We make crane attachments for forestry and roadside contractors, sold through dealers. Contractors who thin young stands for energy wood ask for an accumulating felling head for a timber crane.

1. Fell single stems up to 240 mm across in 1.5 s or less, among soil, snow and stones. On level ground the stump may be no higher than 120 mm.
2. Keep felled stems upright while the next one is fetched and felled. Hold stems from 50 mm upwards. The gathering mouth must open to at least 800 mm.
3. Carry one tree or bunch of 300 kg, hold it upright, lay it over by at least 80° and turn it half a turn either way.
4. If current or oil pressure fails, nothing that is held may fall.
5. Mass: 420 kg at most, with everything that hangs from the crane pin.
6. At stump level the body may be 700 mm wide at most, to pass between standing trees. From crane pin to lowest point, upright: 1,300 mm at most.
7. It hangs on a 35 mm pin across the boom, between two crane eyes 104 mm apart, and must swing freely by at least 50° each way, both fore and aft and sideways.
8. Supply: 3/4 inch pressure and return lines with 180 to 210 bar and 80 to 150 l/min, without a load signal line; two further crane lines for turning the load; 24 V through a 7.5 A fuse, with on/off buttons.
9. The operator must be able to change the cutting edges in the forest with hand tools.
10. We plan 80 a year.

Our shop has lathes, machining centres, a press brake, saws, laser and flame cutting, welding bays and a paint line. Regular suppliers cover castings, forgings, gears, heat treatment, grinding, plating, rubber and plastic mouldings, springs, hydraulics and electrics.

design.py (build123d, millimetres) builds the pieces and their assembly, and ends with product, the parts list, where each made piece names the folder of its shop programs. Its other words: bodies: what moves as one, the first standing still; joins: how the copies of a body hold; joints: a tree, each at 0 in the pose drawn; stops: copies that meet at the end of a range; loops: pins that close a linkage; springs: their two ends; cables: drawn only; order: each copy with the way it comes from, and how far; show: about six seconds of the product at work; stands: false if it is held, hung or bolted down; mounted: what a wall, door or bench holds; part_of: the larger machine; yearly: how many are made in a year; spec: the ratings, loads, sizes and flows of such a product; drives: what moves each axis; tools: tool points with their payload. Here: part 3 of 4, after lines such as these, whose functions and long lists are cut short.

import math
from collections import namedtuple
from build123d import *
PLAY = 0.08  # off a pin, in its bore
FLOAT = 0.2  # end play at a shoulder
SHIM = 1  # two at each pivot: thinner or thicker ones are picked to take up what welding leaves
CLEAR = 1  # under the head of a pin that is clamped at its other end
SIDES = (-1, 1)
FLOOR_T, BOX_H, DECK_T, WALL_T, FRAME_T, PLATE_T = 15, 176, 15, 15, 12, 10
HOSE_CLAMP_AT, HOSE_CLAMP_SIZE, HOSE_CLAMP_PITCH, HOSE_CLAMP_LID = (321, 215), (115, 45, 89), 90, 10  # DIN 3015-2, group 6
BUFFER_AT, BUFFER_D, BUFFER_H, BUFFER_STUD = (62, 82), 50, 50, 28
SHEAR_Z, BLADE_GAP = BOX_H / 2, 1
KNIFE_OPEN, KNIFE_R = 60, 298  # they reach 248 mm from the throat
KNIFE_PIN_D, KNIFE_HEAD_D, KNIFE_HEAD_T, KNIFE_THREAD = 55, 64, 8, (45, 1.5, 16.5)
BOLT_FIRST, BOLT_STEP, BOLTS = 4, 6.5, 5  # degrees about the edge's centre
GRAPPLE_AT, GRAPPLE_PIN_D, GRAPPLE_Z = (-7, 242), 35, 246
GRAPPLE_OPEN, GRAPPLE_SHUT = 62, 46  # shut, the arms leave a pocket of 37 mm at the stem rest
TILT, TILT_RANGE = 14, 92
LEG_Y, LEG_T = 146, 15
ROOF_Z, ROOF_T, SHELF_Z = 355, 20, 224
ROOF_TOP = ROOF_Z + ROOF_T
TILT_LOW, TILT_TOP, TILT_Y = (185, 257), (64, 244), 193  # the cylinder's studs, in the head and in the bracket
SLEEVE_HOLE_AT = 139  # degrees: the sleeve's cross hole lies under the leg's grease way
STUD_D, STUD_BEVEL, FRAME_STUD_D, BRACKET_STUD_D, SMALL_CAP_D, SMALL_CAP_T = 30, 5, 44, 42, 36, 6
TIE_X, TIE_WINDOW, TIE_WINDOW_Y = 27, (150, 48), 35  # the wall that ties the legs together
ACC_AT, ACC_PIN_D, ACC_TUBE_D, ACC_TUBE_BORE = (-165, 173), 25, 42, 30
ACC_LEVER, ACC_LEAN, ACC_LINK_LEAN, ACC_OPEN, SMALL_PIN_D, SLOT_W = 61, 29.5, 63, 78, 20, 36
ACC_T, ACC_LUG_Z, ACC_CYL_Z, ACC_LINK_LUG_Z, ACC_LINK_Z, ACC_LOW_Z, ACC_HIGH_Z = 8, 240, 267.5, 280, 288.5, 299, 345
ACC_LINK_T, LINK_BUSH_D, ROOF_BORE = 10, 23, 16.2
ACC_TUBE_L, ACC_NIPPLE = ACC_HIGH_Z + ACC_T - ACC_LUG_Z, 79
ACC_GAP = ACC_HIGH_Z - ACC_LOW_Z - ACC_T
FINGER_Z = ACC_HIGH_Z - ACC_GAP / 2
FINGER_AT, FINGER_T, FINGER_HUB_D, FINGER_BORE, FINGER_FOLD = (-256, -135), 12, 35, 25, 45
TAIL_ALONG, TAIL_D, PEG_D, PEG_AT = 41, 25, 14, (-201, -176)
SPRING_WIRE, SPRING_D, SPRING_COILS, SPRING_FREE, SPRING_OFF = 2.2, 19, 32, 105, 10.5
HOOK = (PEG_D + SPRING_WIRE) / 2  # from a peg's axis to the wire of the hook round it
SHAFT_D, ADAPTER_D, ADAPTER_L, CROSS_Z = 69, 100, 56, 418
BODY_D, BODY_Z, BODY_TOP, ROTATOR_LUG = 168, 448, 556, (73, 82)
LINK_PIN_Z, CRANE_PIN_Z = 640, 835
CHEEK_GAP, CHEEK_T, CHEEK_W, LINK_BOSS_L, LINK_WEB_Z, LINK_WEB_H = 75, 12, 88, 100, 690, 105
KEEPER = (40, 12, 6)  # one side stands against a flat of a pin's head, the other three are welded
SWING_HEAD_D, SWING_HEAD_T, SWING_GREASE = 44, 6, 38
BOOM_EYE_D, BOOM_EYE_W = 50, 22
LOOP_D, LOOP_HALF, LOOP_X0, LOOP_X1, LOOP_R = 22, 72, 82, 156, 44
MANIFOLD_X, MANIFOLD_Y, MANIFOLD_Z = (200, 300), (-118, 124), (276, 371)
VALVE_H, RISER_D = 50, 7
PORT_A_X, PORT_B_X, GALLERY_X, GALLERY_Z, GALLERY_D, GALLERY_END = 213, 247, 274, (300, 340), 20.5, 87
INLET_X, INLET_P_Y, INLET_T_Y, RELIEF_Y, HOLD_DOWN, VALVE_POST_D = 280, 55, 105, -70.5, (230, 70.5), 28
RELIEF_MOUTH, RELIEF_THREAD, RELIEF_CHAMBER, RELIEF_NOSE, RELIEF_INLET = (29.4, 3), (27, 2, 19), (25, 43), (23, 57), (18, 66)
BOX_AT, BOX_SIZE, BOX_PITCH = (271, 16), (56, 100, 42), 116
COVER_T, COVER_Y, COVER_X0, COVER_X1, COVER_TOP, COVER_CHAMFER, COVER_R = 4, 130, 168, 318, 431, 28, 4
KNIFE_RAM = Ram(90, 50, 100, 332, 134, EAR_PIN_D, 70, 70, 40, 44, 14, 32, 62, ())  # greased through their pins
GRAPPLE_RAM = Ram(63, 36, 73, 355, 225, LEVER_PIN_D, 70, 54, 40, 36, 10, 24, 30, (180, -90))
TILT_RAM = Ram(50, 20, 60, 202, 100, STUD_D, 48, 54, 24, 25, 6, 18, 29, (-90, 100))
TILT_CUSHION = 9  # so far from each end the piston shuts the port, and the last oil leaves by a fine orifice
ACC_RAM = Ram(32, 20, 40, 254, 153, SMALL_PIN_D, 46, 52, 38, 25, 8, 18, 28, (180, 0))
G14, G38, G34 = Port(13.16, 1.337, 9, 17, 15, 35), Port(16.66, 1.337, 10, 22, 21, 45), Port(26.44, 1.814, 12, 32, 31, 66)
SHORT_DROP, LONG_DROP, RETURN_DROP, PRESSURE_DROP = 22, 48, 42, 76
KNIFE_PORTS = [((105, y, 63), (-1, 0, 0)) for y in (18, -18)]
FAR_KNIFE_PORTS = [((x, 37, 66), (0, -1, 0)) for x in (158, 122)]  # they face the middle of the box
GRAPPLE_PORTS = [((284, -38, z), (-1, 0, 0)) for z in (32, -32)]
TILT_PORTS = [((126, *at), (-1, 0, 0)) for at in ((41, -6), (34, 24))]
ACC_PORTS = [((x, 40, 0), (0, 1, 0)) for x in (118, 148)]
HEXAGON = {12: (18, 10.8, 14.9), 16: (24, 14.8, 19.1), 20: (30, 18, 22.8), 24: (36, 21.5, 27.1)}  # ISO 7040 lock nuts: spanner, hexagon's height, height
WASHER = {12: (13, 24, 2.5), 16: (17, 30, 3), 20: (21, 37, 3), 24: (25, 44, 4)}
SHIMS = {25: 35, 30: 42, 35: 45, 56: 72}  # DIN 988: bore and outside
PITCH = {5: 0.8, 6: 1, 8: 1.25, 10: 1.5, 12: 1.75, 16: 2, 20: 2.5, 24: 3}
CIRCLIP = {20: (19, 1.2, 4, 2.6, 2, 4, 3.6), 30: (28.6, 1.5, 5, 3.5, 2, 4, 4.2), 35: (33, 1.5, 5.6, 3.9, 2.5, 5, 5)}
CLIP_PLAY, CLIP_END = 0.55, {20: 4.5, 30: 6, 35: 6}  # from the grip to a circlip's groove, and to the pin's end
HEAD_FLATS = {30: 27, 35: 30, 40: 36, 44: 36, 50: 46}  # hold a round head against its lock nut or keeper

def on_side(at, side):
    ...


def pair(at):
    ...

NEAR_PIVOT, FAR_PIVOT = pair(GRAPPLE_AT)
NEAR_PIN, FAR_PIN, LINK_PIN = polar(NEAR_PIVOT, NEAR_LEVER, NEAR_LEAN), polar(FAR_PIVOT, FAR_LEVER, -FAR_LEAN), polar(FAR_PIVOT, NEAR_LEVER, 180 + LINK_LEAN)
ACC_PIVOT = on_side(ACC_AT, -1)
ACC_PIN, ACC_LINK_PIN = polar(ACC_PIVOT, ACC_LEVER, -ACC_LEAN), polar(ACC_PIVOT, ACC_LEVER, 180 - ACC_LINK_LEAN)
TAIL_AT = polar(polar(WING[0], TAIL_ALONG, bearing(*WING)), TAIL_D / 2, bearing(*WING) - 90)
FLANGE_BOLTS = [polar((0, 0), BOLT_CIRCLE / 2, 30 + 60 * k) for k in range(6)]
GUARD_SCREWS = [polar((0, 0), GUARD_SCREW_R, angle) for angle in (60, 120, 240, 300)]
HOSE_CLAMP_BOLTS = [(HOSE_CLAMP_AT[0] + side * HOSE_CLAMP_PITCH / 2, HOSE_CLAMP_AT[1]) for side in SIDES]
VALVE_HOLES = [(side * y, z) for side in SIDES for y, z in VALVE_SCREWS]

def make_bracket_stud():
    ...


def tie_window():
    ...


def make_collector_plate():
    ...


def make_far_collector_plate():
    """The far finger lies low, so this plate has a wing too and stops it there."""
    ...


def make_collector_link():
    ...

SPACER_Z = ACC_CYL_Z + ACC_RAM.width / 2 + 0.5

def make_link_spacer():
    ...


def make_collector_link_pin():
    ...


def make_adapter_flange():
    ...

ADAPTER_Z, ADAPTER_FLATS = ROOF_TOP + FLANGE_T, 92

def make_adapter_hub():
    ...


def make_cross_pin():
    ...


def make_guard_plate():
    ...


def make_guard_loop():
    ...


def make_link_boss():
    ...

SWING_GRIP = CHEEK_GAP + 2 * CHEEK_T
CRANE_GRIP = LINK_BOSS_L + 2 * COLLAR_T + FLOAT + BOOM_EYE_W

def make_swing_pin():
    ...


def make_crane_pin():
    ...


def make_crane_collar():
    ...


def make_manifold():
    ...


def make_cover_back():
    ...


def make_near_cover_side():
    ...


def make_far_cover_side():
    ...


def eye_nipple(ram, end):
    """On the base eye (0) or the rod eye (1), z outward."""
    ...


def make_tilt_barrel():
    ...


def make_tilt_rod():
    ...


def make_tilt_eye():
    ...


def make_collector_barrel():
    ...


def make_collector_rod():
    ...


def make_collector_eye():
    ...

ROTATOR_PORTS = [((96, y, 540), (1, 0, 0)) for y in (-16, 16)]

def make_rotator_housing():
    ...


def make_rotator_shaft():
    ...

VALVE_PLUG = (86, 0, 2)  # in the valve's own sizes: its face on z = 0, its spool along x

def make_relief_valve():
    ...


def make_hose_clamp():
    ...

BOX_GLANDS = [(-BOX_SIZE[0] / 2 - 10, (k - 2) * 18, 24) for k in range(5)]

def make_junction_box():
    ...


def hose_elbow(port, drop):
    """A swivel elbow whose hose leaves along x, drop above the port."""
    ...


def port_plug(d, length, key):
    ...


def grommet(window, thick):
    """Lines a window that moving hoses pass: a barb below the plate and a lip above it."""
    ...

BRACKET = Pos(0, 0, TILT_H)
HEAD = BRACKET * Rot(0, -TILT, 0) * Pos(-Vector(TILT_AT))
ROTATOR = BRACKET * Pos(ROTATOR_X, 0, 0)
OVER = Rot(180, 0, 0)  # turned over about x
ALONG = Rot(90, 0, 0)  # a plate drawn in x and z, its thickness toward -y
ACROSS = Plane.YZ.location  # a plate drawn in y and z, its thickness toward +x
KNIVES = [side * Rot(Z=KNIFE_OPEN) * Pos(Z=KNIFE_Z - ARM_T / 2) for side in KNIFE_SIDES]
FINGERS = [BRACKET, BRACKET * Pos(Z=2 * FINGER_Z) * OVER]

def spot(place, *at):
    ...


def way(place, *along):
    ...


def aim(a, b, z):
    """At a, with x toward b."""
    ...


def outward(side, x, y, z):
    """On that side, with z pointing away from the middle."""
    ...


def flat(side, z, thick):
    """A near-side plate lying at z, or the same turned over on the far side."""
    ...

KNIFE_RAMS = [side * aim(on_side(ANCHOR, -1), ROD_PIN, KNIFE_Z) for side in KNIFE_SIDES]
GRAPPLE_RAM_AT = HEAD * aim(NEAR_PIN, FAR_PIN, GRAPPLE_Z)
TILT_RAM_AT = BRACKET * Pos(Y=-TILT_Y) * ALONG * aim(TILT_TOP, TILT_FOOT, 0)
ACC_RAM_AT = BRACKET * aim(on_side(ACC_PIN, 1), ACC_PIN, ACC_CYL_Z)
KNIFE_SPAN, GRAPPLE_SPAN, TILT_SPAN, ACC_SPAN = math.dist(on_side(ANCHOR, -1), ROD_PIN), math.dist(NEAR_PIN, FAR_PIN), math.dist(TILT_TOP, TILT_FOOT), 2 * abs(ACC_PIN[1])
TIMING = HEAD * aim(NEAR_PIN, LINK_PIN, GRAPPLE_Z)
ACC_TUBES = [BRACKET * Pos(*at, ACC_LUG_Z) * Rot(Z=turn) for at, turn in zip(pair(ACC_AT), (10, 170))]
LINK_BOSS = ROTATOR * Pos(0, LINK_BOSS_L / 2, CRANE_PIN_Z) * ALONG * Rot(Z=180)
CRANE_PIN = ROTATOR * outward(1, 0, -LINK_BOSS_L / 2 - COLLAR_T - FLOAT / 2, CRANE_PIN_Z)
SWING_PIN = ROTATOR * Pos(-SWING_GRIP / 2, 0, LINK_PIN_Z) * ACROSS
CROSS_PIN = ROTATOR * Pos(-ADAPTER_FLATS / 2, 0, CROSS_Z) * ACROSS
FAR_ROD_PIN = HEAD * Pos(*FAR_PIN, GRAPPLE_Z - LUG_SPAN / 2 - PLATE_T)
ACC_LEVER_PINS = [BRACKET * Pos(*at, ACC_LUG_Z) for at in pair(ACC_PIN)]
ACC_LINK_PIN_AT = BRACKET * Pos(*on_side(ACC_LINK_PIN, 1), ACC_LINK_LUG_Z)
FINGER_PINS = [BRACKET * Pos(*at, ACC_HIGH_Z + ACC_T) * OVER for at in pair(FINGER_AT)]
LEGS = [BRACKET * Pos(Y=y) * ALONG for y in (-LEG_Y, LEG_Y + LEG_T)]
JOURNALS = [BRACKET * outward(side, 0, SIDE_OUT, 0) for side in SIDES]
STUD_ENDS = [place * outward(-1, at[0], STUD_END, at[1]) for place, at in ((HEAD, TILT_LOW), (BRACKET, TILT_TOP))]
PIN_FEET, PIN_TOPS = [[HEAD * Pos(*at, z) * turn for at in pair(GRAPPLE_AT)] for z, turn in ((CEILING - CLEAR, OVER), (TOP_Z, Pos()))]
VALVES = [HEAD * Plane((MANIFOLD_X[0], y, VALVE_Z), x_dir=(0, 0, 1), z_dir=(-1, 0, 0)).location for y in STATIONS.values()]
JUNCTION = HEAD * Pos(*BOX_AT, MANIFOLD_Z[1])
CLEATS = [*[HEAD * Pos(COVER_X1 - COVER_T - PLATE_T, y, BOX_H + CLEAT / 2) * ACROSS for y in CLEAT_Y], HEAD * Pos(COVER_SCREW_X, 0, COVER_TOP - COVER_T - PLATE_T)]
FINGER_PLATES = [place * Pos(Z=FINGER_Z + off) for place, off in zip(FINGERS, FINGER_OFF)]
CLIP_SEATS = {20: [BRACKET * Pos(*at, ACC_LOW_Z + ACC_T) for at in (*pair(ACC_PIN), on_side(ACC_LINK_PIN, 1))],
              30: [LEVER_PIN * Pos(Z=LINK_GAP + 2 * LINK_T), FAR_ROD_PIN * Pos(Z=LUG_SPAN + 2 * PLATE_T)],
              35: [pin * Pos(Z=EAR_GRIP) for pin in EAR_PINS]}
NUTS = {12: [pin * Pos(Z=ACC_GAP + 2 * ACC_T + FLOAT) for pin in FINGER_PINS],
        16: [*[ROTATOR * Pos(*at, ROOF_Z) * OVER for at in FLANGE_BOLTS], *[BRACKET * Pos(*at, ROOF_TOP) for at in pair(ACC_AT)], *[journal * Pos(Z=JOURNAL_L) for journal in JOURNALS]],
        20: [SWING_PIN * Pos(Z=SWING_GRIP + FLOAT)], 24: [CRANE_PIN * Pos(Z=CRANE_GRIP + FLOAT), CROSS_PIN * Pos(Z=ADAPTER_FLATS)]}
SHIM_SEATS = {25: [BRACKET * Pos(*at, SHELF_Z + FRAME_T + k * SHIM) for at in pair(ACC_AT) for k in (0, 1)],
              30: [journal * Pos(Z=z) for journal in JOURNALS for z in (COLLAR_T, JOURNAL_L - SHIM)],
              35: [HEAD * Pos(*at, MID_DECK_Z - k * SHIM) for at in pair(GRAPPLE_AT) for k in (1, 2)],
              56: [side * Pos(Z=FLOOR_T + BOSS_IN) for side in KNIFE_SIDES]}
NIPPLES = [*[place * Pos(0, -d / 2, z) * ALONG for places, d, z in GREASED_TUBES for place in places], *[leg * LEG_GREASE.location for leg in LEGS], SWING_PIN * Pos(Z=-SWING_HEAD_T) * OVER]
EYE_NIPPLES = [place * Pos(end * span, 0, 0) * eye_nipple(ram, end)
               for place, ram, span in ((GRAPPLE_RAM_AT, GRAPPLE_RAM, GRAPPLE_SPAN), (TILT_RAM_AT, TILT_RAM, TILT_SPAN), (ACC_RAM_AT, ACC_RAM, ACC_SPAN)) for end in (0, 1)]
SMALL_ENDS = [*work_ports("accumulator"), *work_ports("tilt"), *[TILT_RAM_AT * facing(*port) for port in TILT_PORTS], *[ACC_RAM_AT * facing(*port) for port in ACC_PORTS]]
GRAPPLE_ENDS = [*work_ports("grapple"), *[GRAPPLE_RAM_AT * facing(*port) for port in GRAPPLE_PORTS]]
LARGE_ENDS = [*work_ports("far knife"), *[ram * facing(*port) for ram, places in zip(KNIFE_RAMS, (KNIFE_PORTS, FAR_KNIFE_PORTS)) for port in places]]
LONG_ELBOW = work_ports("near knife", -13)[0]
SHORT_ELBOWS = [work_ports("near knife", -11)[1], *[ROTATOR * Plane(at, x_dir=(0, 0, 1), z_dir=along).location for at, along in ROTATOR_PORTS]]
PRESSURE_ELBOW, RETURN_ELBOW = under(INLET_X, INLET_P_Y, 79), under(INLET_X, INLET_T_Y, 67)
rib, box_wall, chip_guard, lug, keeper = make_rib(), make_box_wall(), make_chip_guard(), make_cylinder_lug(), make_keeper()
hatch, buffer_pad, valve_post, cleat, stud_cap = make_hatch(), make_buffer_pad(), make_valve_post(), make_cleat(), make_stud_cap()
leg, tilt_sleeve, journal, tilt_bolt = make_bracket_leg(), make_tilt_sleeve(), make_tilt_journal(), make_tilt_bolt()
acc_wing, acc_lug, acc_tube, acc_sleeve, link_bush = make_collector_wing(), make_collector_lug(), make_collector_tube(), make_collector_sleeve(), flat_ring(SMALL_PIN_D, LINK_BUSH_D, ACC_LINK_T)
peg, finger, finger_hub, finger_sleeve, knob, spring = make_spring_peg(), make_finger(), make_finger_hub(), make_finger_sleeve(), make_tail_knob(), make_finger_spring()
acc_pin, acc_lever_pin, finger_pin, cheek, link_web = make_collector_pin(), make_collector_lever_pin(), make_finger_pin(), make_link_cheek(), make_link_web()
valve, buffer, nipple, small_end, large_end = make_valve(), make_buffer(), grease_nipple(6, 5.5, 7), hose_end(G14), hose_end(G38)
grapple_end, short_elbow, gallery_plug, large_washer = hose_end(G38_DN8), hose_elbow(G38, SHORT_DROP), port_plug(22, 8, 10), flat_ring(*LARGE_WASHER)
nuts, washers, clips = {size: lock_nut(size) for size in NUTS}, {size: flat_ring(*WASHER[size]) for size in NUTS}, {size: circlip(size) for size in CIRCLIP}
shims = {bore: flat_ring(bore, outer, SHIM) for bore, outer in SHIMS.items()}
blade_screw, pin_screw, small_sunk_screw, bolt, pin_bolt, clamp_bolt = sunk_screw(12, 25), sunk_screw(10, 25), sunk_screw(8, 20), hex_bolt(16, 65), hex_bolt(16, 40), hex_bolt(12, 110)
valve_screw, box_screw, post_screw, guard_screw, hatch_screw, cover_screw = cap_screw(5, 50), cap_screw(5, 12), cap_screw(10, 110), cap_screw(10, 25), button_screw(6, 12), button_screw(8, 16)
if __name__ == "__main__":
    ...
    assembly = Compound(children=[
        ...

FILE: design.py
        BRACKET * Pos(TIE_X, 0, SHELF_Z + FRAME_T) * ACROSS * grommet(tie_window(), WALL_T),  # Wall grommet-1
        BRACKET * outward(-1, TILT_TOP[0], LEG_Y + LEG_T, TILT_TOP[1]) * make_bracket_stud(),  # Bracket stud-1
        *[place * Rot(Z=SLEEVE_HOLE_AT + 90) * tilt_sleeve for place in LEGS],  # Tilt sleeve
        *[place * journal for place in JOURNALS],  # Tilt journal
        *[place * Pos(Z=-FRAME_T) * tilt_bolt for place in JOURNALS],  # Tilt bolt
        *[place * stud_cap for place in STUD_ENDS],  # Stud cap
        *[place * Pos(Z=SMALL_CAP_T) * small_sunk_screw for place in STUD_ENDS],  # Stud screw
        TILT_RAM_AT * make_tilt_barrel(),  # Tilt barrel-1
        TILT_RAM_AT * Pos(TILT_SPAN - TILT_RAM.shut, 0, 0) * make_tilt_rod(),  # Tilt rod-1
        TILT_RAM_AT * Pos(TILT_SPAN, 0, 0) * make_tilt_eye(),  # Tilt eye-1

        BRACKET * flat(-1, ACC_LOW_Z, ACC_T) * make_collector_plate(),  # Collector plate-1
        BRACKET * flat(1, ACC_LOW_Z, ACC_T) * make_far_collector_plate(),  # Far collector plate-1
        *[BRACKET * flat(side, ACC_HIGH_Z, ACC_T) * acc_wing for side in SIDES],  # Collector wing
        *[BRACKET * aim(on_side(ACC_AT, side), on_side(at, side), z) * acc_lug for side, at, z in ((-1, ACC_PIN, ACC_LUG_Z), (1, ACC_PIN, ACC_LUG_Z), (1, ACC_LINK_PIN, ACC_LINK_LUG_Z))],  # Collector lug
        *[place * acc_tube for place in ACC_TUBES],  # Collector tube
        *[place * end * acc_sleeve for place in ACC_TUBES for end in (Pos(), Pos(Z=ACC_TUBE_L) * OVER)],  # Collector sleeve
        BRACKET * aim(ACC_PIN, on_side(ACC_LINK_PIN, 1), ACC_LINK_Z) * make_collector_link(),  # Collector link-1
        *[BRACKET * Pos(*at, ACC_LINK_Z) * link_bush for at in (ACC_PIN, on_side(ACC_LINK_PIN, 1))],  # Link bush
        BRACKET * Pos(*on_side(ACC_PIN, 1), SPACER_Z) * make_link_spacer(),  # Link spacer-1
        *[BRACKET * Pos(*on_side(at, side), ACC_LOW_Z) * peg for at in (PEG_AT, TAIL_AT) for side in SIDES],  # Spring peg
        *[place * finger for place in FINGER_PLATES],  # Finger
        *[place * Pos(*FINGER_AT, FINGER_Z - (ACC_GAP - 1) / 2) * finger_hub for place in FINGERS],  # Finger hub
        *[place * Pos(*FINGER_AT, FINGER_Z - (ACC_GAP - 1) / 2) * finger_sleeve for place in FINGERS],  # Finger sleeve
        *[place * Pos(*TAIL_AT, z) * knob for place in FINGERS for z in (ACC_LOW_Z, ACC_HIGH_Z - 0.5)],  # Tail knob
        *[place * aim(TAIL_AT, PEG_AT, -SPRING_OFF) * Pos(-HOOK, 0, 0) * ACROSS * spring for place in FINGER_PLATES],  # Finger spring
        *[BRACKET * Pos(*at, SHELF_Z - CLEAR) * acc_pin for at in pair(ACC_AT)],  # Collector pin
        *[place * acc_lever_pin for place in ACC_LEVER_PINS],  # Collector lever pin
        ACC_LINK_PIN_AT * make_collector_link_pin(),  # Collector link pin-1
        *[place * finger_pin for place in FINGER_PINS],  # Finger pin
        *[place * Pos(Z=CLIP_PLAY) * clips[20] for place in CLIP_SEATS[20]],  # Circlip 20
        ACC_RAM_AT * make_collector_barrel(),  # Collector barrel-1
        ACC_RAM_AT * Pos(ACC_SPAN - ACC_RAM.shut, 0, 0) * make_collector_rod(),  # Collector rod-1
        ACC_RAM_AT * Pos(ACC_SPAN, 0, 0) * make_collector_eye(),  # Collector eye-1

        ROTATOR * Pos(Z=ROOF_TOP) * make_adapter_flange(),  # Adapter flange-1
        ROTATOR * Pos(Z=ADAPTER_Z) * Rot(Z=90) * make_adapter_hub(),  # Adapter hub-1
        *[ROTATOR * Pos(*at, ADAPTER_Z) * bolt for at in FLANGE_BOLTS],  # Flange bolt
        ROTATOR * outward(1, 0, (SHAFT_D - PLAY) / 2 + 16, CROSS_Z) * port_plug(12, 16, 6),  # Shaft screw-1
        CROSS_PIN * make_cross_pin(),  # Cross pin-1
        ROTATOR * make_rotator_housing(),  # Rotator housing-1
        ROTATOR * make_rotator_shaft(),  # Rotator shaft-1
        ROTATOR * Pos(Z=BODY_TOP) * make_guard_plate(),  # Guard plate-1
        ROTATOR * Pos(Z=BODY_TOP - LOOP_D / 2) * make_guard_loop(),  # Guard loop-1
        *[ROTATOR * Pos(*at, BODY_TOP + ACC_T) * guard_screw for at in GUARD_SCREWS],  # Guard screw
        *[ROTATOR * Pos(x, 0, LINK_PIN_Z) * ACROSS * cheek for x in (-SWING_GRIP / 2, CHEEK_GAP / 2)],  # Link cheek
        *[ROTATOR * Pos(0, side * (CHEEK_W / 2 - 8) + PLATE_T / 2, LINK_WEB_Z + LINK_WEB_H / 2) * ALONG * link_web for side in SIDES],  # Link web
        LINK_BOSS * make_link_boss(),  # Link boss-1
        SWING_PIN * make_swing_pin(),  # Swing pin-1
        SWING_PIN * Pos(0, HEAD_FLATS[SWING_HEAD_D] / 2 + FLOAT, -KEEPER[2]) * keeper,  # Keeper-1
        CRANE_PIN * make_crane_pin(),  # Crane pin-1
        CRANE_PIN * Pos(Z=CRANE_GRIP - BOOM_EYE_W) * make_crane_collar(),  # Crane collar-1
        *[place * nipple for place in NIPPLES],  # Grease nipple
        *[place * nipple for place in EYE_NIPPLES],  # Eye nipple
        *[place * shims[25] for place in SHIM_SEATS[25]],  # Shim 25
        *[place * shims[30] for place in SHIM_SEATS[30]],  # Shim 30
        *[place * shims[35] for place in SHIM_SEATS[35]],  # Shim 35
        *[place * shims[56] for place in SHIM_SEATS[56]],  # Shim 56
        *[place * washers[12] for place in NUTS[12]],  # Washer M12
        *[place * washers[16] for place in (*NUTS[16][:-2], *PIN_TOPS)],  # Washer M16
        *[place * large_washer for place in NUTS[16][-2:]],  # Large washer
        NUTS[20][0] * washers[20],  # Washer M20-1
        *[place * washers[24] for place in NUTS[24]],  # Washer M24
        *[place * Pos(Z=WASHER[12][2]) * nuts[12] for place in NUTS[12]],  # Nut M12
        *[place * Pos(Z=WASHER[16][2]) * nuts[16] for place in NUTS[16]],  # Nut M16
        NUTS[20][0] * Pos(Z=WASHER[20][2]) * nuts[20],  # Nut M20-1
        *[place * Pos(Z=WASHER[24][2]) * nuts[24] for place in NUTS[24]],  # Nut M24

        HEAD * make_manifold(),  # Manifold-1
        *[HEAD * Pos(*at, MANIFOLD_Z[1]) * post_screw for at in pair(HOLD_DOWN)],  # Manifold screw
        *[HEAD * outward(side, GALLERY_X, abs(y), z) * gallery_plug for side, y, z in zip(SIDES, MANIFOLD_Y, GALLERY_Z)],  # Gallery plug
        *[place * valve for place in VALVES[:2]],  # Throttled valve
        *[place * valve for place in VALVES[2:4]],  # Valve
        VALVES[4] * valve,  # Grapple valve-1
        *[place * Pos(z, y, VALVE_H - 8) * valve_screw for place in VALVES for y, z in VALVE_HOLES],  # Valve screw
        HEAD * Pos(GALLERY_X, RELIEF_Y, MANIFOLD_Z[1]) * make_relief_valve(),  # Relief valve-1
        JUNCTION * make_junction_box(),  # Junction box-1

        *[JUNCTION * Pos(0, side * BOX_PITCH / 2, 4) * box_screw for side in SIDES],  # Box screw
        *[place * small_end for place in SMALL_ENDS],  # Small hose end
        *[place * large_end for place in LARGE_ENDS],  # Large hose end
        *[place * grapple_end for place in GRAPPLE_ENDS],  # Grapple hose end
        LONG_ELBOW * hose_elbow(G38, LONG_DROP),  # Long elbow-1
        *[place * short_elbow for place in SHORT_ELBOWS],  # Short elbow
        PRESSURE_ELBOW * hose_elbow(G34, PRESSURE_DROP),  # Pressure elbow-1
        RETURN_ELBOW * hose_elbow(G34, RETURN_DROP),  # Return elbow-1
        HEAD * Pos(*HOSE_CLAMP_AT, BOX_H) * make_hose_clamp(),  # Hose clamp-1
        *[HEAD * Pos(*at, BOX_H + HOSE_CLAMP_SIZE[2] + HOSE_CLAMP_LID) * clamp_bolt for at in HOSE_CLAMP_BOLTS],  # Clamp bolt
        HEAD * make_cover_back(),  # Cover back-1
        HEAD * Pos(Y=COVER_T - COVER_Y) * ALONG * make_near_cover_side(),  # Near cover side-1
        HEAD * Pos(Y=COVER_Y) * ALONG * make_far_cover_side(),  # Far cover side-1
        *[place * Pos(Z=PLATE_T + COVER_T) * cover_screw for place in CLEATS],  # Cover screw
    ])

# ======== product

RED, GREY, BLACK, ORANGE, PALE = "#b8262b paint", "#b4b7ba paint", "#1c1d1f paint", "#ee9a36 paint", "#cfd0c8 paint"
S355, QT, CASE, WEAR, DARK, ZINC = "structural steel S355", "alloy steel 42CrMo4", "case-hardening steel 16MnCr5", "wear steel 450 HB", "blackened steel", "zinc steel"
MADE = {
    (S355, RED): ["Box deck", "Upper deck", "Top deck", "Near side plate", "Far side plate", "Stud doubler", "Box wall", "Rear wall", "Spine", "Chip guard", "Cylinder lug", "Lug keeper", "Lower boss", "Upper boss",
                  "Stem rest", "Column", "Bulkhead", "Lower bulkhead", "Rib", "Buffer pad", "Valve post", "Cleat", "Collector plate", "Far collector plate", "Collector wing", "Collector lug", "Collector tube"],
    (S355, GREY): ["Near tip", "Far tip", "Lever boss", "Bracket leg", "Bracket shelf", "Bracket roof",
                   "Bracket post", "Bracket wall", "Finger hub", "Tail knob"],
    (S355, BLACK): ["Timing spacer", "Collector link", "Adapter flange", "Adapter hub", "Guard plate", "Guard loop"],
    (S355, PALE): ["Link cheek", "Link web", "Link boss", "Keeper"],
    ("mild steel S235", "#2b2d30 paint"): ["Hatch", "Cover back", "Near cover side", "Far cover side"],
    (S355, ZINC): ["Manifold"],
    (WEAR, RED): ["Bottom plate"],
    (WEAR, GREY): ["Knife arm", "Near arm plate", "Far arm plate", "Grapple lug", "Arm web", "Finger"],
    (WEAR, BLACK): ["Timing plate"],
    (QT, RED): ["Frame stud", "Spring peg"],
    (QT, GREY): ["Grapple tube", "Bracket stud"],
    (WEAR, "steel"): ["Blade", "Wear pad"],
    (QT, DARK): ["Knife pin", "Cylinder pin", "Lever pin", "Rod pin", "Cross pin", "Timing pin", "Collector pin", "Collector lever pin", "Collector link pin", "Finger pin", "Swing pin", "Crane pin",
                 "Crane collar", "Pin cap", "Stud cap", "Link spacer", "Tilt bolt"],
    (CASE, DARK): ["Tilt journal"],
    (QT, "chrome"): ["Grapple pin"],
    (CASE, "steel"): ["Knife sleeve", "Ear sleeve", "Tilt sleeve"],
    (QT, "steel"): ["Pivot sleeve", "Lever sleeve", "Collector sleeve", "Finger sleeve"],
    ("phosphor bronze", "bronze"): ["Thrust washer"],
    ("spring steel", ZINC): ["Finger spring"],
}
# Bolts and headed screws are class 10.9. Screws without a lock nut, and the knife nut, are set with threadlocker
STANDARD = {"Blade screw": "ISO10642 M12x25", "Pin screw": "ISO10642 M10x25", "Pad screw": "ISO10642 M8x20", "Stud screw": "ISO10642 M8x20", "Flange bolt": "ISO4017 M16x65", "Pin bolt": "ISO4017 M16x40",
            "Clamp bolt": "ISO4017 M12x110", "Shaft screw": "ISO4026 M12x16",
            "Valve screw": "ISO4762 M5x50", "Box screw": "ISO4762 M5x12", "Manifold screw": "ISO4762 M10x110", "Guard screw": "ISO4762 M10x25", "Hatch screw": "ISO7380 M6x12", "Cover screw": "ISO7380 M8x16",
            **{f"Washer M{size}": f"ISO7089 M{size}" for size in NUTS}}


def thread(male, d, pitch, at, along, length):
    return {"male": male, "d": d, "pitch": pitch, "from": list(at), "to": list(Vector(at) + Vector(along) * length)}


def stem(d, pitch, length):
    return [thread(True, d, pitch, (0, 0, 0), (0, 0, -1), length)]


def ports(places, port):
    return [thread(False, port.d, port.pitch, at, -Vector(along), port.deep + 1) for at, along in places]


def bought(name, finish, grams, threads=(), material="steel"):
    return {"bought": name, "finish": finish, "material": material, "grams": grams, "threads": list(threads)}


def cylinder(name, end, ram, grams, threads, valve=""):
    sold = f"double-acting hydraulic cylinder {ram.bore}/{ram.rod} x {ram.stroke}, bronze-bushed eyes for {ram.pin} mm pins, 250 bar{valve}"
    base, rod = [[thread(False, 6, PITCH[6], spot(eye_nipple(ram, k)), way(eye_nipple(ram, k), 0, 0, -1), 8)] if ram.nipples else [] for k in (0, 1)]
    return {f"{name} barrel": bought(sold, ORANGE, grams[0], threads + base), f"{name} rod": bought(sold, "chrome", grams[1]), f"{name} {end}": bought(sold, ORANGE, grams[2], rod)}


def spool_valve(centre, insert):
    return bought(f"4/3 solenoid spool valve ISO 4401-03 with its O-rings, {centre}, {insert} mm throttle insert in P, 80 l/min, 350 bar, 24 V 30 W", "dark grey paint", 2200)


KNIFE_CYLINDER = cylinder("Knife", "fork", KNIFE_RAM, (6800, 4400, 1650), ports(KNIFE_PORTS, G38))
VANE_ROTATOR = "rotator: hydraulic vane motor 1.2 kNm, 45 kN, 69 mm shaft, 210 bar"
BOUGHT = {
    **KNIFE_CYLINDER,
    "Far knife barrel": {**KNIFE_CYLINDER["Knife barrel"], "threads": ports(FAR_KNIFE_PORTS, G38)},
    **cylinder("Grapple", "eye", GRAPPLE_RAM, (5000, 2600, 600), ports(GRAPPLE_PORTS, G38), ", with pilot-operated check valve"),
    **cylinder("Tilt", "eye", TILT_RAM, (2300, 600, 300), ports(TILT_PORTS, G14), f", cushioned over {TILT_CUSHION} mm to 20 mm/s at both ends, with counterbalance valves, which also relieve shocks"),
    **cylinder("Collector", "eye", ACC_RAM, (1500, 550, 550), ports(ACC_PORTS, G14), ", with pilot-operated check valve"),
    "Rotator housing": bought(VANE_ROTATOR, BLACK, 16300, [*ports(ROTATOR_PORTS, G38), *[thread(False, 10, PITCH[10], (*at, BODY_TOP), (0, 0, -1), 20) for at in GUARD_SCREWS]]),
    "Rotator shaft": bought(VANE_ROTATOR, BLACK, 5800),
    "Valve": spool_valve("closed centre", 2.8),
    "Grapple valve": spool_valve("A and B open to T in the centre", 2.8),
    "Throttled valve": spool_valve("A and B open to T in the centre", 1.3),
    "Relief valve": bought("pilot-operated pressure relief cartridge M27x2 with its O-rings, 200 l/min, set to 230 bar", ZINC, 400, stem(*RELIEF_THREAD[:2], 16)),
    "Junction box": bought("junction box IP67, 12 terminals, 6 glands, 24 V 10 A", "grey plastic", 300, material="PA6"),
    "Small hose end": bought("hose end DN6 with G1/4 adapter and bonded seal, 400 bar", ZINC, 55, stem(G14.d, G14.pitch, G14.deep)),
    "Large hose end": bought("hose end DN10 with G3/8 adapter and bonded seal, 330 bar", ZINC, 100, stem(G38.d, G38.pitch, G38.deep)),
    "Grapple hose end": bought("hose end DN8 with G3/8 adapter and bonded seal, 350 bar", ZINC, 90, stem(G38.d, G38.pitch, G38.deep)),
    "Long elbow": bought("long swivel hose elbow DN10, G3/8, 330 bar", ZINC, 220, stem(G38.d, G38.pitch, G38.deep)),
    "Short elbow": bought("swivel hose elbow DN10, G3/8, 330 bar", ZINC, 150, stem(G38.d, G38.pitch, G38.deep)),
    "Pressure elbow": bought("long swivel hose elbow DN19, G3/4, 280 bar", ZINC, 440, stem(G34.d, G34.pitch, G34.deep)),
    "Return elbow": bought("swivel hose elbow DN19, G3/4, 280 bar", ZINC, 360, stem(G34.d, G34.pitch, G34.deep)),
    "Hose clamp": bought("heavy pipe clamp DIN 3015-2, group 6, 60.3 mm, with steel lid", "black plastic", 750, material="PP"),
    "Gallery plug": bought("socket screw plug DIN 906 M22x1.5", ZINC, 20, stem(22, 1.5, 8)),
    **{name: bought("grease nipple M6, DIN 71412 A, straight", ZINC, 3.1, stem(6, PITCH[6], 5.5)) for name in ("Grease nipple", "Pin nipple", "Eye nipple")},
    "Deck grommet": bought("rubber edge grommet for 15 mm plate, 270 mm round", "black rubber", 15, material="rubber NBR"),
    "Middle grommet": bought("rubber edge grommet for 15 mm plate, 230 mm round", "black rubber", 13, material="rubber NBR"),
    "Wall grommet": bought("rubber edge grommet for 15 mm plate, 360 mm round", "black rubber", 20, material="rubber NBR"),
    "Arch edging": bought("rubber edging for 12 mm plate, 345 mm long", "black rubber", 18, material="rubber NBR"),
    "Knife nipple": bought("grease nipple R1/4, DIN 71412 A, straight", ZINC, 14, stem(G14.d, G14.pitch, 8)),
    "Knife nut": bought("slotted nut KM 9, M45x1.5", DARK, 120, [thread(False, *KNIFE_THREAD[:2], (0, 0, 0), (0, 0, 1), 10)]),
    "Buffer": bought("rubber buffer 50 x 50, stud M10", "black rubber", 160, stem(10, PITCH[10], BUFFER_STUD - 3), "rubber NR"),
    "Link bush": bought(f"wrapped composite bush {SMALL_PIN_D} x {LINK_BUSH_D} x {ACC_LINK_T}", "steel", 7.6),
    "Large washer": bought("large washer ISO 7093 M16, 50 x 3, 300 HV", ZINC, 41),
    **{f"Nut M{size}": bought(f"nylon-insert lock nut ISO 7040 M{size}, class 10", ZINC, grams, [thread(False, size, PITCH[size], (0, 0, 0), (0, 0, 1), HEXAGON[size][2])])
       for size, grams in zip(NUTS, (19, 38, 70, 120))},
    **{f"Shim {bore}": bought(f"shim ring {bore} x {outer} x {SHIM}, steel, DIN 988", "steel", grams) for (bore, outer), grams in zip(SHIMS.items(), (3.7, 5.3, 4.9, 12.6))},
    **{f"Circlip {size}": {**bought(f"shaft circlip DIN 471 {size} x {thick}, groove {groove} x {thick + 0.1:.1f}", DARK, grams, material="spring steel"), "flexible": True}
       for (size, (groove, thick, *_)), grams in zip(CIRCLIP.items(), (1.3, 3.2, 4.1))},
}


def copies(name, *numbers):
    return [f"{name}-{n}" for n in numbers]


def every(name, count):
    return copies(name, *range(1, count + 1))


def one(*names):
    return [f"{name}-1" for name in names]


def joined(how, copy, *others):
    return [[copy, other, how] for other in others]


def each(n, *names):
    """The near (1) or the far (2) copy of each."""
    return [f"{name}-{n}" for name in names]


def two(n, name):
    """The near or the far side's two copies."""
    return copies(name, 2 * n - 1, 2 * n)


def blade_set(n, name):
    return copies(name, *range(BOLTS * (n - 1) + 1, BOLTS * n + 1))


NAMED_SIDES = list(zip((1, 2), SIDES, ("near", "far")))
UP, DOWN, REAR, FRONT = way(HEAD, 0, 0, 1), way(HEAD, 0, 0, -1), way(HEAD, 1, 0, 0), way(HEAD, -1, 0, 0)
ABOVE, BELOW, NEAR, FAR, AFT, FORE = (0, 0, 1), (0, 0, -1), (0, -1, 0), (0, 1, 0), (1, 0, 0), (-1, 0, 0)
FRAME_WELDS = [
    *joined("weld", "Bottom plate-1", *one("Lower boss", "Rear wall", "Spine", "Near side plate", "Far side plate"), *every("Box wall", 2), "Chip guard-2"),
    *joined("weld", "Box deck-1", *one("Upper boss", "Rear wall", "Spine", "Near side plate", "Far side plate", "Stem rest", "Lower bulkhead", "Chip guard"), *every("Box wall", 2), *every("Valve post", 2), *every("Cleat", 2)),
    *joined("weld", "Rear wall-1", "Spine-1", *every("Cylinder lug", 4)), *joined("weld", "Spine-1", *every("Cylinder lug", 4)),
    *joined("weld", "Cylinder lug-1", "Lug keeper-1"), *joined("weld", "Cylinder lug-3", "Lug keeper-2"),
    *joined("weld", "Upper deck-1", *one("Stem rest", "Column", "Bulkhead", "Lower bulkhead", "Near side plate", "Far side plate"), *every("Rib", 2)),
    *joined("weld", "Top deck-1", *one("Column", "Bulkhead", "Near side plate", "Far side plate"), *every("Rib", 2), *every("Buffer pad", 2)),
    *joined("weld", "Bulkhead-1", "Near side plate-1", "Far side plate-1", "Cleat-3", *every("Rib", 2)), *joined("weld", "Column-1", *every("Rib", 2)),
    *joined("weld", "Lower bulkhead-1", "Near side plate-1", "Far side plate-1"), *joined("weld", "Near side plate-1", "Frame stud-1"),
    *joined("weld", "Stud doubler-1", *one("Near side plate", "Box deck", "Lower bulkhead", "Frame stud"))]
COLLECTOR_PLATES = one("Collector plate", "Far collector plate")
KNIFE_BARRELS = one("Knife barrel", "Far knife barrel")
BODIES = {
    "crane": one("Crane pin", "Crane collar", "Washer M24", "Nut M24"),
    "link": [*every("Link cheek", 2), *every("Link web", 2), *one("Link boss", "Keeper", "Swing pin", "Washer M20", "Nut M20"), *two(3, "Pivot sleeve"), *copies("Grease nipple", 5, 11)],
    "rotator": [*one("Rotator housing", "Guard plate", "Guard loop"), *every("Guard screw", 4), *copies("Short elbow", 2, 3)],
    "bracket": [*one("Rotator shaft", "Cross pin", "Shaft screw", "Adapter hub", "Adapter flange", "Bracket shelf", "Bracket roof", "Bracket post", "Bracket wall", "Bracket stud"), *each(2, "Washer M24", "Nut M24"), *every("Bracket leg", 2),
                *every("Tilt sleeve", 2), *two(5, "Grease nipple"), *each(2, "Stud cap", "Stud screw"), "Wall grommet-1", *every("Flange bolt", 6), *every("Washer M16", 8), *every("Nut M16", 8),
                *every("Collector pin", 2), *every("Shim 25", 4)],
    "frame": [*sorted({copy for weld in FRAME_WELDS for copy in weld[:2]}), *one("Wear pad", "Knife pin", "Knife nut", "Knife nipple"), *every("Pad screw", 2), *every("Hatch", 2), *every("Hatch screw", 4),
              *every("Buffer", 2), *every("Thrust washer", 3), *every("Shim 56", 2), *every("Cylinder pin", 2), *every("Circlip 35", 2), *every("Pin nipple", 2),
              *every("Grapple pin", 2), *every("Pin cap", 2), *every("Pin screw", 2), *every("Pin bolt", 2), *two(5, "Washer M16"), *every("Shim 35", 4),
              *every("Tilt journal", 2), *every("Tilt bolt", 2), *every("Shim 30", 4), *every("Large washer", 2), *two(5, "Nut M16"), *one("Stud cap", "Stud screw", "Deck grommet", "Middle grommet", "Arch edging"),
              *one("Manifold", "Relief valve", "Grapple valve", "Junction box", "Short elbow", "Long elbow", "Pressure elbow", "Return elbow", "Hose clamp", "Cover back", "Near cover side", "Far cover side"),
              *every("Manifold screw", 2), *every("Gallery plug", 2), *every("Valve", 2), *every("Throttled valve", 2), *every("Valve screw", 20), *every("Box screw", 2),
              *every("Small hose end", 4), *every("Large hose end", 2), *every("Grapple hose end", 2), *every("Clamp bolt", 2), *every("Cover screw", 3)],
    "near arm": [*every("Near arm plate", 2), *every("Lever boss", 2), *one("Arm web", "Near tip", "Grapple tube"), *two(1, "Pivot sleeve"), *two(1, "Lever sleeve"), *copies("Grease nipple", 1, 6, 7)],
    "far arm": [*every("Far arm plate", 2), *every("Grapple lug", 2), *one("Far tip", "Rod pin", "Timing pin"), *each(2, "Grapple tube", "Grease nipple", "Circlip 30"), *two(2, "Pivot sleeve")],
    "timing link": [*every("Timing plate", 2), *one("Timing spacer", "Lever pin", "Circlip 30"), *two(2, "Lever sleeve"), "Grease nipple-8"],
    "grapple barrel": ["Grapple barrel-1", *two(2, "Grapple hose end"), "Eye nipple-1"],
    "grapple rod": [*one("Grapple rod", "Grapple eye"), "Eye nipple-2"],
    "near collector": [*each(1, "Collector lug", "Collector lever pin", "Circlip 20")],
    "far collector": [*each(2, "Collector lug", "Collector lever pin", "Circlip 20"), *each(3, "Collector lug", "Circlip 20"), *one("Collector link pin", "Link spacer")],
    "collector link": ["Collector link-1", *every("Link bush", 2)],
    "collector barrel": ["Collector barrel-1", *two(4, "Small hose end"), "Eye nipple-5"],
    "collector rod": [*one("Collector rod", "Collector eye"), "Eye nipple-6"],
    "tilt barrel": ["Tilt barrel-1", *two(3, "Small hose end"), "Eye nipple-3"],
    "tilt rod": [*one("Tilt rod", "Tilt eye"), "Eye nipple-4"],
}
for n, side, name in NAMED_SIDES:
    BODIES[f"{name} knife"] = [*each(n, "Knife arm", "Knife sleeve", "Ear sleeve", "Blade"), *blade_set(n, "Blade screw")]
    BODIES[f"{name} knife barrel"] = [KNIFE_BARRELS[n - 1], *two(n + 1, "Large hose end")]
    BODIES[f"{name} knife rod"] = [*each(n, "Knife rod", "Knife fork"), *each(n + 2, "Cylinder pin", "Pin nipple", "Circlip 35")]
    BODIES[f"{name} collector"] += [COLLECTOR_PLATES[n - 1], *each(n, "Collector wing", "Collector tube", "Spring peg", "Finger pin", "Finger spring", "Washer M12", "Nut M12"), *two(n, "Collector sleeve"), f"Grease nipple-{n + 2}"]
    BODIES[f"{name} finger"] = [*each(n, "Finger", "Finger hub", "Finger sleeve"), f"Spring peg-{n + 2}", *two(n, "Tail knob")]

JOINS = [
    *FRAME_WELDS, *joined("snap", "Box deck-1", *one("Deck grommet", "Middle grommet")), *joined("snap", "Bracket wall-1", "Wall grommet-1"), *joined("snap", "Lower bulkhead-1", "Arch edging-1"),
    *[join for n, plate in enumerate(COLLECTOR_PLATES, 1) for join in (
        *joined("press", f"Knife arm-{n}", *each(n, "Knife sleeve", "Ear sleeve")),
        *joined("weld", f"Near arm plate-{n}", *one("Grapple tube", "Arm web", "Near tip"), f"Lever boss-{n}"), *joined("weld", f"Far arm plate-{n}", "Grapple tube-2", "Far tip-1"),
        *joined("weld", f"Grapple lug-{n}", "Grapple tube-2"), *joined("press", f"Grapple tube-{n}", *two(n, "Pivot sleeve")), *joined("weld", f"Timing plate-{n}", "Timing spacer-1"),
        *joined("press", f"Lever sleeve-{n}", *each(n, "Near arm plate", "Lever boss")), *joined("press", f"Lever sleeve-{n + 2}", f"Timing plate-{n}", "Timing spacer-1"),
        *joined("weld", f"Bracket leg-{n}", *one("Bracket shelf", "Bracket roof", "Bracket wall")), *joined("press", f"Bracket leg-{n}", f"Tilt sleeve-{n}"),
        *joined("weld", f"Collector tube-{n}", plate, *each(n, "Collector wing", "Collector lug")), *joined("press", f"Collector tube-{n}", *two(n, "Collector sleeve")),
        *joined("weld", f"Spring peg-{n}", plate, f"Collector wing-{n}"), *joined("weld", f"Finger hub-{n}", f"Finger-{n}"), *joined("press", f"Finger hub-{n}", f"Finger sleeve-{n}"),
        *joined("weld", f"Spring peg-{n + 2}", f"Finger-{n}", *two(n, "Tail knob")), *joined("weld", f"Link cheek-{n}", "Link boss-1", *every("Link web", 2)),
        *joined("weld", f"Knife rod-{n}", f"Knife fork-{n}"), *joined("snap", f"Collector lever pin-{n}", f"Circlip 20-{n}"))],
    *[[f"Cylinder pin-{n}", f"Circlip 35-{n}", "snap"] for n in range(1, 5)], *joined("snap", "Collector link pin-1", "Circlip 20-3"),
    *[[pin, lug, "press"] for pin, lug in zip([*one("Rod pin", "Lever pin", "Timing pin"), *every("Collector lever pin", 2), "Collector link pin-1"],
                                             [*one("Grapple lug", "Timing plate", "Far arm plate"), *every("Collector lug", 3)])],
    *[[f"{pin}-1", f"Circlip 30-{n}", "snap"] for n, pin in enumerate(("Lever pin", "Rod pin"), 1)], *joined("press", "Collector link-1", *every("Link bush", 2)),
    *[[f"{name} rod-1", f"{name} eye-1", "weld"] for name in ("Grapple", "Tilt", "Collector")],  # welded by the cylinders' maker, as are the knife forks
    *joined("weld", "Bracket leg-1", "Bracket stud-1"), *joined("weld", "Bracket wall-1", "Bracket shelf-1", "Bracket roof-1"),
    *joined("weld", "Collector tube-2", "Collector lug-3"), *joined("weld", "Bracket post-1", "Bracket shelf-1", "Bracket roof-1"), *joined("weld", "Adapter hub-1", "Adapter flange-1"),
    *joined("weld", "Guard loop-1", "Guard plate-1"), *joined("press", "Link boss-1", *two(3, "Pivot sleeve")), *joined("weld", "Link cheek-1", "Keeper-1"),
    *joined("weld", "Cover back-1", "Near cover side-1", "Far cover side-1")]


def hinge(name, on, moves, at, axis, span=None, **more):
    return {"name": name, "type": "hinge", "on": on, "moves": moves, "at": at, "axis": axis, **({"range": span} if span else {}), **more}


def ram_joints(name, on, place, ram, span):
    """A cylinder's barrel swings on its base pin, and its rod slides in it."""
    return [hinge(f"{name} barrel", on, f"{name} barrel", spot(place), way(place, 0, 0, 1)),
            {"name": f"{name} rod", "type": "slide", "on": f"{name} barrel", "moves": f"{name} rod", "at": spot(place), "axis": way(place, 1, 0, 0), "range": [ram.shut - span, ram.shut + ram.stroke - span]}]


def loop(first, second, at, axis):
    return {"between": [first, second], "at": at, "axis": axis}


SWING = 60
# Each cylinder: name, the body that carries its barrel, the body that its rod works, place, sizes, length as drawn
RAMS = [("grapple", "timing link", "far arm", GRAPPLE_RAM_AT, GRAPPLE_RAM, GRAPPLE_SPAN), ("collector", "far collector", "near collector", ACC_RAM_AT, ACC_RAM, ACC_SPAN),
        ("tilt", "bracket", "frame", TILT_RAM_AT, TILT_RAM, TILT_SPAN), *[(f"{name} knife", "frame", f"{name} knife", KNIFE_RAMS[n - 1], KNIFE_RAM, KNIFE_SPAN) for n, side, name in NAMED_SIDES]]
JOINTS = [
    hinge("crane swing", "crane", "link", spot(ROTATOR, 0, 0, CRANE_PIN_Z), FAR, [-SWING, SWING], slack=True),  # the head swings freely under the boom on these two pins
    hinge("link swing", "link", "rotator", spot(ROTATOR, 0, 0, LINK_PIN_Z), AFT, [-SWING, SWING], slack=True),
    hinge("rotator", "rotator", "bracket", spot(ROTATOR, 0, 0, BODY_Z), ABOVE, [-180, 180]),  # endless in itself; the hose loop allows one turn
    hinge("tilt", "bracket", "frame", spot(BRACKET), NEAR, [-TILT, TILT_RANGE - TILT]),
    hinge("near knife", "frame", "near knife", spot(HEAD, 0, 0, SHEAR_Z), DOWN, [0, KNIFE_OPEN]),
    hinge("far knife", "frame", "far knife", spot(HEAD, 0, 0, SHEAR_Z), UP, [0, KNIFE_OPEN]),
    hinge("grapple", "frame", "near arm", spot(HEAD, *NEAR_PIVOT, GRAPPLE_Z), DOWN, [-GRAPPLE_OPEN, GRAPPLE_SHUT]),
    hinge("far arm", "frame", "far arm", spot(HEAD, *FAR_PIVOT, GRAPPLE_Z), UP),
    hinge("timing link", "near arm", "timing link", spot(TIMING), UP),
    hinge("accumulator", "bracket", "near collector", spot(BRACKET, *ACC_PIVOT, ACC_LOW_Z), BELOW, [-ACC_OPEN, 0]),
    hinge("far collector", "bracket", "far collector", spot(BRACKET, *on_side(ACC_AT, 1), ACC_LOW_Z), ABOVE),
    hinge("collector link", "near collector", "collector link", spot(BRACKET, *ACC_PIN, ACC_LINK_Z), ABOVE),
    *[hinge(f"{name} finger", f"{name} collector", f"{name} finger", spot(BRACKET, *on_side(FINGER_AT, side), FINGER_Z), (0, 0, side), [0, FINGER_FOLD], after={"accumulator": -ACC_OPEN})
      for n, side, name in NAMED_SIDES],  # they fold as the arms open
    *[joint for name, on, _, place, ram, span in RAMS for joint in ram_joints(name, on, place, ram, span)]]
LOOPS = [loop("timing link", "far arm", spot(HEAD, *LINK_PIN, GRAPPLE_Z), UP), loop("collector link", "far collector", spot(BRACKET, *on_side(ACC_LINK_PIN, 1), ACC_LINK_Z), ABOVE),
         *[loop(f"{name} rod", works, spot(place, span, 0, 0), way(place, 0, 0, 1)) for name, _, works, place, _, span in RAMS]]
STOPS = [{"joint": "tilt", "at": -TILT, "between": ["Buffer-1", "Bracket shelf-1"]},
         {"joint": "near finger", "at": 0, "between": ["Tail knob-2", "Collector wing-1"]}, {"joint": "far finger", "at": 0, "between": ["Tail knob-4", "Far collector plate-1"]}]
SPRINGS = [{"copy": f"Finger spring-{n}", "from": [f"{name} finger", spot(FINGER_PLATES[n - 1] * aim(TAIL_AT, PEG_AT, -SPRING_OFF), -HOOK, 0, 0)],
            "to": [f"{name} collector", spot(FINGER_PLATES[n - 1] * aim(PEG_AT, TAIL_AT, -SPRING_OFF), -HOOK, 0, 0)]} for n, side, name in NAMED_SIDES]
# Torques at 210 bar on the full piston: rated on the shortest lever of the stroke, peak on the longest. Speeds through the throttle inserts: 49 l/min at 2.8 mm, 10 at 1.3 mm.
# No axis has a brake: valves on the cylinders hold tilt, grapple and accumulator, shut spools hold the knives, and the rotator is free without pressure.
# The tilt cylinder's cushions slow the head before each end of its travel; upright, it comes to rest on the rubber buffers.
# Head and tree ask 1,080 N m of the tilt at the upright end, and its pins' friction 130 more; the cylinder gives 1,570 there at 180 bar.
# On a 240 mm stem each edge pushes 150 kN as it bites, 95 kN at two thirds of its way and 73 kN where the edges meet.
DRIVES = [{"joint": "rotator", "by": one("Rotator housing", "Rotator shaft"), "rated": 1000, "peak": 1200, "speed": 120, "brake": False},
          {"joint": "tilt", "by": one("Tilt barrel", "Tilt rod"), "rated": 1830, "peak": 2830, "speed": 73, "brake": False},
          {"joint": "accumulator", "by": one("Collector barrel", "Collector rod"), "rated": 1360, "peak": 2060, "speed": 80, "brake": False},
          {"joint": "grapple", "by": one("Grapple barrel", "Grapple rod"), "rated": 3760, "peak": 9040, "speed": 125, "brake": False},
          *[{"joint": f"{name} knife", "by": [KNIFE_BARRELS[n - 1], f"Knife rod-{n}"], "rated": 12300, "peak": 19600, "speed": 55, "brake": False} for n, side, name in NAMED_SIDES]]


def on(body, place, *corners, radius=0):
    return [(body, Vector(spot(place, *at)), radius) for at in corners]


def leaving(body, place, start, straight):
    """From start along that place's z, to a first corner."""
    return on(body, place, (0, 0, start), (0, 0, start + straight))


def from_elbow(body, place, port, drop, straight):
    return on(body, place, (port.reach, 0, drop), (port.reach + straight, 0, drop))


def line(d, *runs, finish="black rubber"):
    """A hose or cable through corners, each rounded to three diameters or more. The last run is given from its own end."""
    corners = [*[corner for run in runs[:-1] for corner in run], *reversed(runs[-1])]
    ways = [(b[1] - a[1]).normalized() for a, b in zip(corners, corners[1:])]
    through = [(*corners[0][:2], ways[0])]
    for (body, at, least), before, after in zip(corners[1:], ways, ways[1:]):
        half, radius = math.radians(before.get_angle(after)) / 2, max(least, 3.08 * d)
        start, inward, steps = at - before * radius * math.tan(half), (after - before * before.dot(after)).normalized(), math.ceil(half / 0.27)
        for turn in (2 * half * k / steps for k in range(steps + 1)):
            through.append((body, start + (before * math.sin(turn) + inward * (1 - math.cos(turn))) * radius, before * math.cos(turn) + inward * math.sin(turn)))
    through.append((*corners[-1][:2], ways[-1]))
    kept = [point for point, ahead in zip(through[1:-1], through[2:]) if (ahead[1] - point[1]).length > 2 and (point[1] - through[0][1]).length > 2]
    return {"d": d, "finish": finish, "through": [[body, tuple(at), tuple(along)] for body, at, along in (through[0], *kept, through[-1])]}


def frame(*corners):
    return on("frame", HEAD, *corners)


def small(body, n, straight=35):
    return leaving(body, SMALL_ENDS[n - 1], G14.reach, straight)


def large(body, n, straight):
    return leaving(body, LARGE_ENDS[n - 1], G38.reach, straight)


def medium(body, n, straight):
    return leaving(body, GRAPPLE_ENDS[n - 1], G38.reach, straight)


def clamped(x, z):
    """Through the hose clamp, that far off its middle."""
    return frame(*[(HOSE_CLAMP_AT[0] + x, HOSE_CLAMP_AT[1] + y, BOX_H + HOSE_CLAMP_SIZE[2] / 2 + z) for y in (-27, 115)])


def climb(x, y):
    """Up the near side from the box to the bracket, that far off the middle of the spiral guard."""
    return [*frame((282 + x, y - 162, 60 + x + y), (278 + x, y - 158, 290)), *on("bracket", BRACKET, (98 + x, y - 152, 130), (112 + x, y - 148, 222))]


def boom(y, z):
    return on("crane", BRACKET, (BOOM_X, y, z), (BOOM_X - 90, y, z))


def valve_lead(k):
    plug, gland = Vector(spot(HEAD.inverse() * VALVES[k], VALVE_PLUG[0] - 8, 0, VALVE_PLUG[2] - 6)), Vector(*BOX_AT, MANIFOLD_Z[1]) + Vector(BOX_GLANDS[k])
    straight = Vector(min(14, math.hypot(gland.Y - plug.Y, gland.Z - plug.Z) / 2), 0, 0)
    return line(4.5, frame(plug, plug + straight), frame(gland, gland - straight), finish="black plastic")


DN6, DN8, DN10, DN19, THIN_GUARD, THICK_GUARD = 11, 14.5, 16.5, 28, 34, 60  # outside diameters
SAG = on("crane", BRACKET, (210, 880, -50), (630, 880, -50), (420, 150, 620), radius=3.08 * THICK_GUARD)  # the loop that hangs from the boom
BOOM_X = 740  # the lines end at the couplings under the crane's boom
BELLY_X, BELLY_OUT, BELLY_Z = (380, 560), 145, 600  # the rotator's hoses hang slack for the link's whole swing, on the side away from that loop
# Oil: a section of the carrier's own valve gives 180 to 210 bar and 80 to 150 l/min through the pressure hose, only while a button is held, and passes its load signal to the pump; so the head needs no signal line.
# The relief valve takes the peaks, and the whole flow if need be; the return hose leads back. Both hoses and the control cable are clamped to the deck in their guard.
# Hoses are of the compact kind, and their tightest bends are drawn at three diameters; the spiral guards are drawn smooth
# Each valve feeds one cylinder by two hoses: from the near side accumulator, tilt, near knife, far knife and grapple. The rotator has the crane's own two lines.
# Current: one rail, 24 V from the carrier's battery through its 7.5 A fuse, emergency stop and hold-to-run buttons; 1.25 A a coil, 6.25 A with all five valves.
# The control cable (12 x 1 mm2) brings ten switched cores and two returns to the junction box; a lead of 3 x 0.5 mm2 goes on to each valve's two coils.
# Without current every spool centres; the holding valves' pilots are then vented, so that they shut, and each cylinder stays where it is. There are no sensors and no circuit board.
CABLES = [
    line(DN19, from_elbow("frame", PRESSURE_ELBOW, G34, PRESSURE_DROP, 26), clamped(0, -15), SAG, boom(-5, 668)),
    line(DN19, from_elbow("frame", RETURN_ELBOW, G34, RETURN_DROP, 19), clamped(-2, 12)[1:], SAG, boom(24, 668)),
    line(9, frame((285, 76, 395), (285, 96, 395), (307, 108, 372), (307, 100, 259), (305, 148, 259)), clamped(17, 14), SAG, boom(10, 648), finish="black plastic"),
    *[valve_lead(k) for k in range(len(VALVES))],
    line(DN6, small("frame", 1, 48), frame((356, -80, 193), (352, -108, 72)), climb(6, 6), on("bracket", BRACKET, (118, -136, 286), (110, 21, 284)), small("collector barrel", 7, 135)),
    line(DN6, small("frame", 2), frame((369, -78, 206), (366, -104, 60)), climb(6, -6), on("bracket", BRACKET, (114, -146, 272), (96, -5, 272)), small("collector barrel", 8, 120)),
    line(DN6, small("frame", 3, 48), frame((356, -66, 193), (350, -96, 60)), climb(-6, 6), on("bracket", BRACKET, (116, -132, 284), (84, -232, 282)), small("tilt barrel", 5, 40)),
    line(DN6, small("frame", 4), frame((370, -65, 206), (366, -97, 48)), climb(-6, -6), on("bracket", BRACKET, (116, -140, 278), (100, -232, 278)), small("tilt barrel", 6, 40)),
    line(DN10, from_elbow("frame", LONG_ELBOW, G38, LONG_DROP, 100), large("near knife barrel", 3, 56)),
    line(DN10, from_elbow("frame", SHORT_ELBOWS[0], G38, SHORT_DROP, 84), large("near knife barrel", 4, 70)),
    line(DN8, medium("frame", 1, 45), frame((170, 36, 186), (204, -83, 186)), medium("grapple barrel", 4, 91)),  # its loop rolls with the barrel, whose ports travel 138 mm
    line(DN8, medium("frame", 2, 45), frame((142, 122, 186), (148, -46, 186)), medium("grapple barrel", 3, 47)),
    *[line(DN10, large("frame", n, 15), on("far knife barrel", KNIFE_RAMS[1], (at[0], -70, -36)), large("far knife barrel", n + 4, 56)) for n, (at, _) in enumerate(FAR_KNIFE_PORTS, 1)],
    *[line(DN10, from_elbow("rotator", place, G38, SHORT_DROP, 30), on("link", BRACKET, (76, y, 690)), on("crane", BRACKET, (84, y, 770), (200, y, 752)),
           on("crane", BRACKET, *[(x, y - BELLY_OUT, BELLY_Z) for x in BELLY_X], radius=6 * DN10), boom(y, 728))
      for place, y in zip(SHORT_ELBOWS[1:], (-16, 16))],
    line(THIN_GUARD, frame((281, -161, 105)), climb(0, 0)[1:3], climb(0, 0)[3:], finish="black plastic"),  # spiral guards
    line(THICK_GUARD, clamped(0, 0), SAG, boom(10, 666)[1:], finish="black plastic"),
]


def put(names, come_from=None, travel=60, **more):
    return {"put": [names] if isinstance(names, str) else names, **({"from": come_from, "travel": travel} if come_from else {}), **more}


def by_path(names, *moves):
    """moves: (direction, distance), from its place outward."""
    return put(names, path=[[part * far for part in along] for along, far in moves])


def group(name, *steps):
    return {"group": name, "steps": list(steps)}


def axial(names, place, travel=60):
    """Comes in along that place's z; with a negative travel, from its other side."""
    return put(names, way(place, 0, 0, math.copysign(1, travel)), abs(travel))


def clip_on(name, place):
    return axial(name, place, 8)


def nut_on(size, *numbers):
    return [axial(copies(f"{name} M{size}", *numbers), NUTS[size][numbers[0] - 1], 45) for name in ("Washer", "Nut")]


def hose_ends(name, places, *numbers):
    return [axial(f"{name}-{n}", places[n - 1], 16) for n in numbers]


def nipples_in(name, places, *numbers):
    return [axial(f"{name}-{n}", places[n - 1], 12) for n in numbers]


def greased(*numbers):
    return nipples_in("Grease nipple", NIPPLES, *numbers)


def shims_in(bore, travel):
    """Each pivot's two, slid in from its side."""
    return [put(name, (0, side, 0), travel) for n, side, _ in NAMED_SIDES for name in two(n, f"Shim {bore}")]


def knife_steps(n):
    knife = KNIVES[n - 1]
    return [put(f"Knife arm-{n}"), axial(f"Knife sleeve-{n}", knife, -50), axial(f"Ear sleeve-{n}", knife, 50), axial(f"Blade-{n}", knife, 30), axial(blade_set(n, "Blade screw"), knife, 35)]


def collector_steps(n):
    side = SIDES[n - 1]
    lugs = [put("Collector lug-3", BELOW, 70)] if side > 0 else []
    return [group(f"finger {n}", put(f"Finger-{n}"), put(each(n, "Finger hub"), ABOVE), put(f"Spring peg-{n + 2}", ABOVE, 70), put(f"Finger sleeve-{n}", ABOVE),
                  axial(f"Tail knob-{2 * n - 1}", FINGERS[n - 1], -30), axial(f"Tail knob-{2 * n}", FINGERS[n - 1], 30)),
            group(f"collector {n}", put(f"Collector tube-{n}"), put(COLLECTOR_PLATES[n - 1], ABOVE, 70), put(f"Collector wing-{n}", ABOVE, 20), *lugs, put(f"Collector lug-{n}", BELOW, 20),
                  put(f"Spring peg-{n}", ABOVE, 70), put(f"Collector sleeve-{2 * n - 1}", BELOW, 40), put(f"Collector sleeve-{2 * n}", ABOVE, 40), *greased(n + 2),
                  put(f"@finger {n}", FORE, 160), put(f"Finger pin-{n}", ABOVE, 90), *nut_on(12, n), put(f"Finger spring-{n}", (0.7, 0.7 * side, 0), 80))]


# The welded box goes on the mill for its knife bosses and cylinder lugs before anything stands on it. The whole frame and the bracket are too tall for the mill:
# their decks and legs are bored loose, and welded in on mandrels that pass through each pair of bores. Arms and links are bored after welding.
# Each weldment is painted before a sleeve, pin or screw goes into it; the list runs these together
ORDER = [
    group("deck", put("Box deck-1"), put("Upper boss-1", DOWN, 30), put("Chip guard-1", DOWN, 30)),
    put("Bottom plate-1"), put("Lower boss-1", UP, 40), put(["Rear wall-1", *every("Box wall", 2)], UP, 30), put("Spine-1", FRONT, 30), put(every("Cylinder lug", 4), FRONT, 80), put(every("Lug keeper", 2), FRONT, 80),
    put("Chip guard-2", UP, 160), put("@deck", UP, 80),
    put([*every("Valve post", 2), *every("Cleat", 2), *one("Stem rest", "Lower bulkhead")], UP, 30), put("Upper deck-1", UP, 30),
    put(one("Column", "Bulkhead"), UP, 30), put(every("Rib", 2), UP, 130), put("Top deck-1", UP, 30), put(every("Buffer pad", 2), UP, 30), put("Cleat-3", REAR, 30),
    put("Stud doubler-1", NEAR, 30), put("Near side plate-1", NEAR, 120), put("Far side plate-1", FAR, 120), put("Frame stud-1", NEAR, 30),
    put(["Wear pad-1", *every("Hatch", 2)], FRONT, 200), put([*every("Pad screw", 2), *every("Hatch screw", 4)], FRONT, 30), put(every("Buffer", 2), UP, 40), put(one("Deck grommet", "Middle grommet"), UP, 25), put("Arch edging-1", REAR, 25),

    group("near arm", put("Grapple tube-1"), put("Near arm plate-1", DOWN, 40), put(one("Arm web", "Near tip"), UP, 140), put(every("Lever boss", 2), REAR, 70), put("Near arm plate-2", UP, 40),
          put(each(1, "Pivot sleeve", "Lever sleeve"), DOWN, 45), put(each(2, "Pivot sleeve", "Lever sleeve"), UP, 45), *greased(1, 6, 7)),
    group("timing link", put("Timing spacer-1"), put("Timing plate-1", DOWN, 20), put("Timing plate-2", UP, 20), put("Lever sleeve-3", DOWN, 35), put("Lever sleeve-4", UP, 35), *greased(8)),

    group("grapple cylinder", put(one("Grapple barrel", "Grapple rod", "Grapple eye")), *hose_ends("Grapple hose end", GRAPPLE_ENDS, 3, 4), *nipples_in("Eye nipple", EYE_NIPPLES, 1, 2)),
    group("far arm", put("Grapple tube-2"), put("Grapple lug-1", DOWN, 70), put("Grapple lug-2", UP, 70), put("Far arm plate-1", DOWN, 30), put("Far tip-1", UP, 140), put("Far arm plate-2", UP, 30),
          put("Pivot sleeve-3", DOWN, 45), put("Pivot sleeve-4", UP, 45), *greased(2), put("@timing link", NEAR, 200), put("Timing pin-1", DOWN, 150),
          put("@grapple cylinder", REAR, 120), put("Rod pin-1", DOWN, 80), clip_on("Circlip 30-2", FAR_ROD_PIN)),
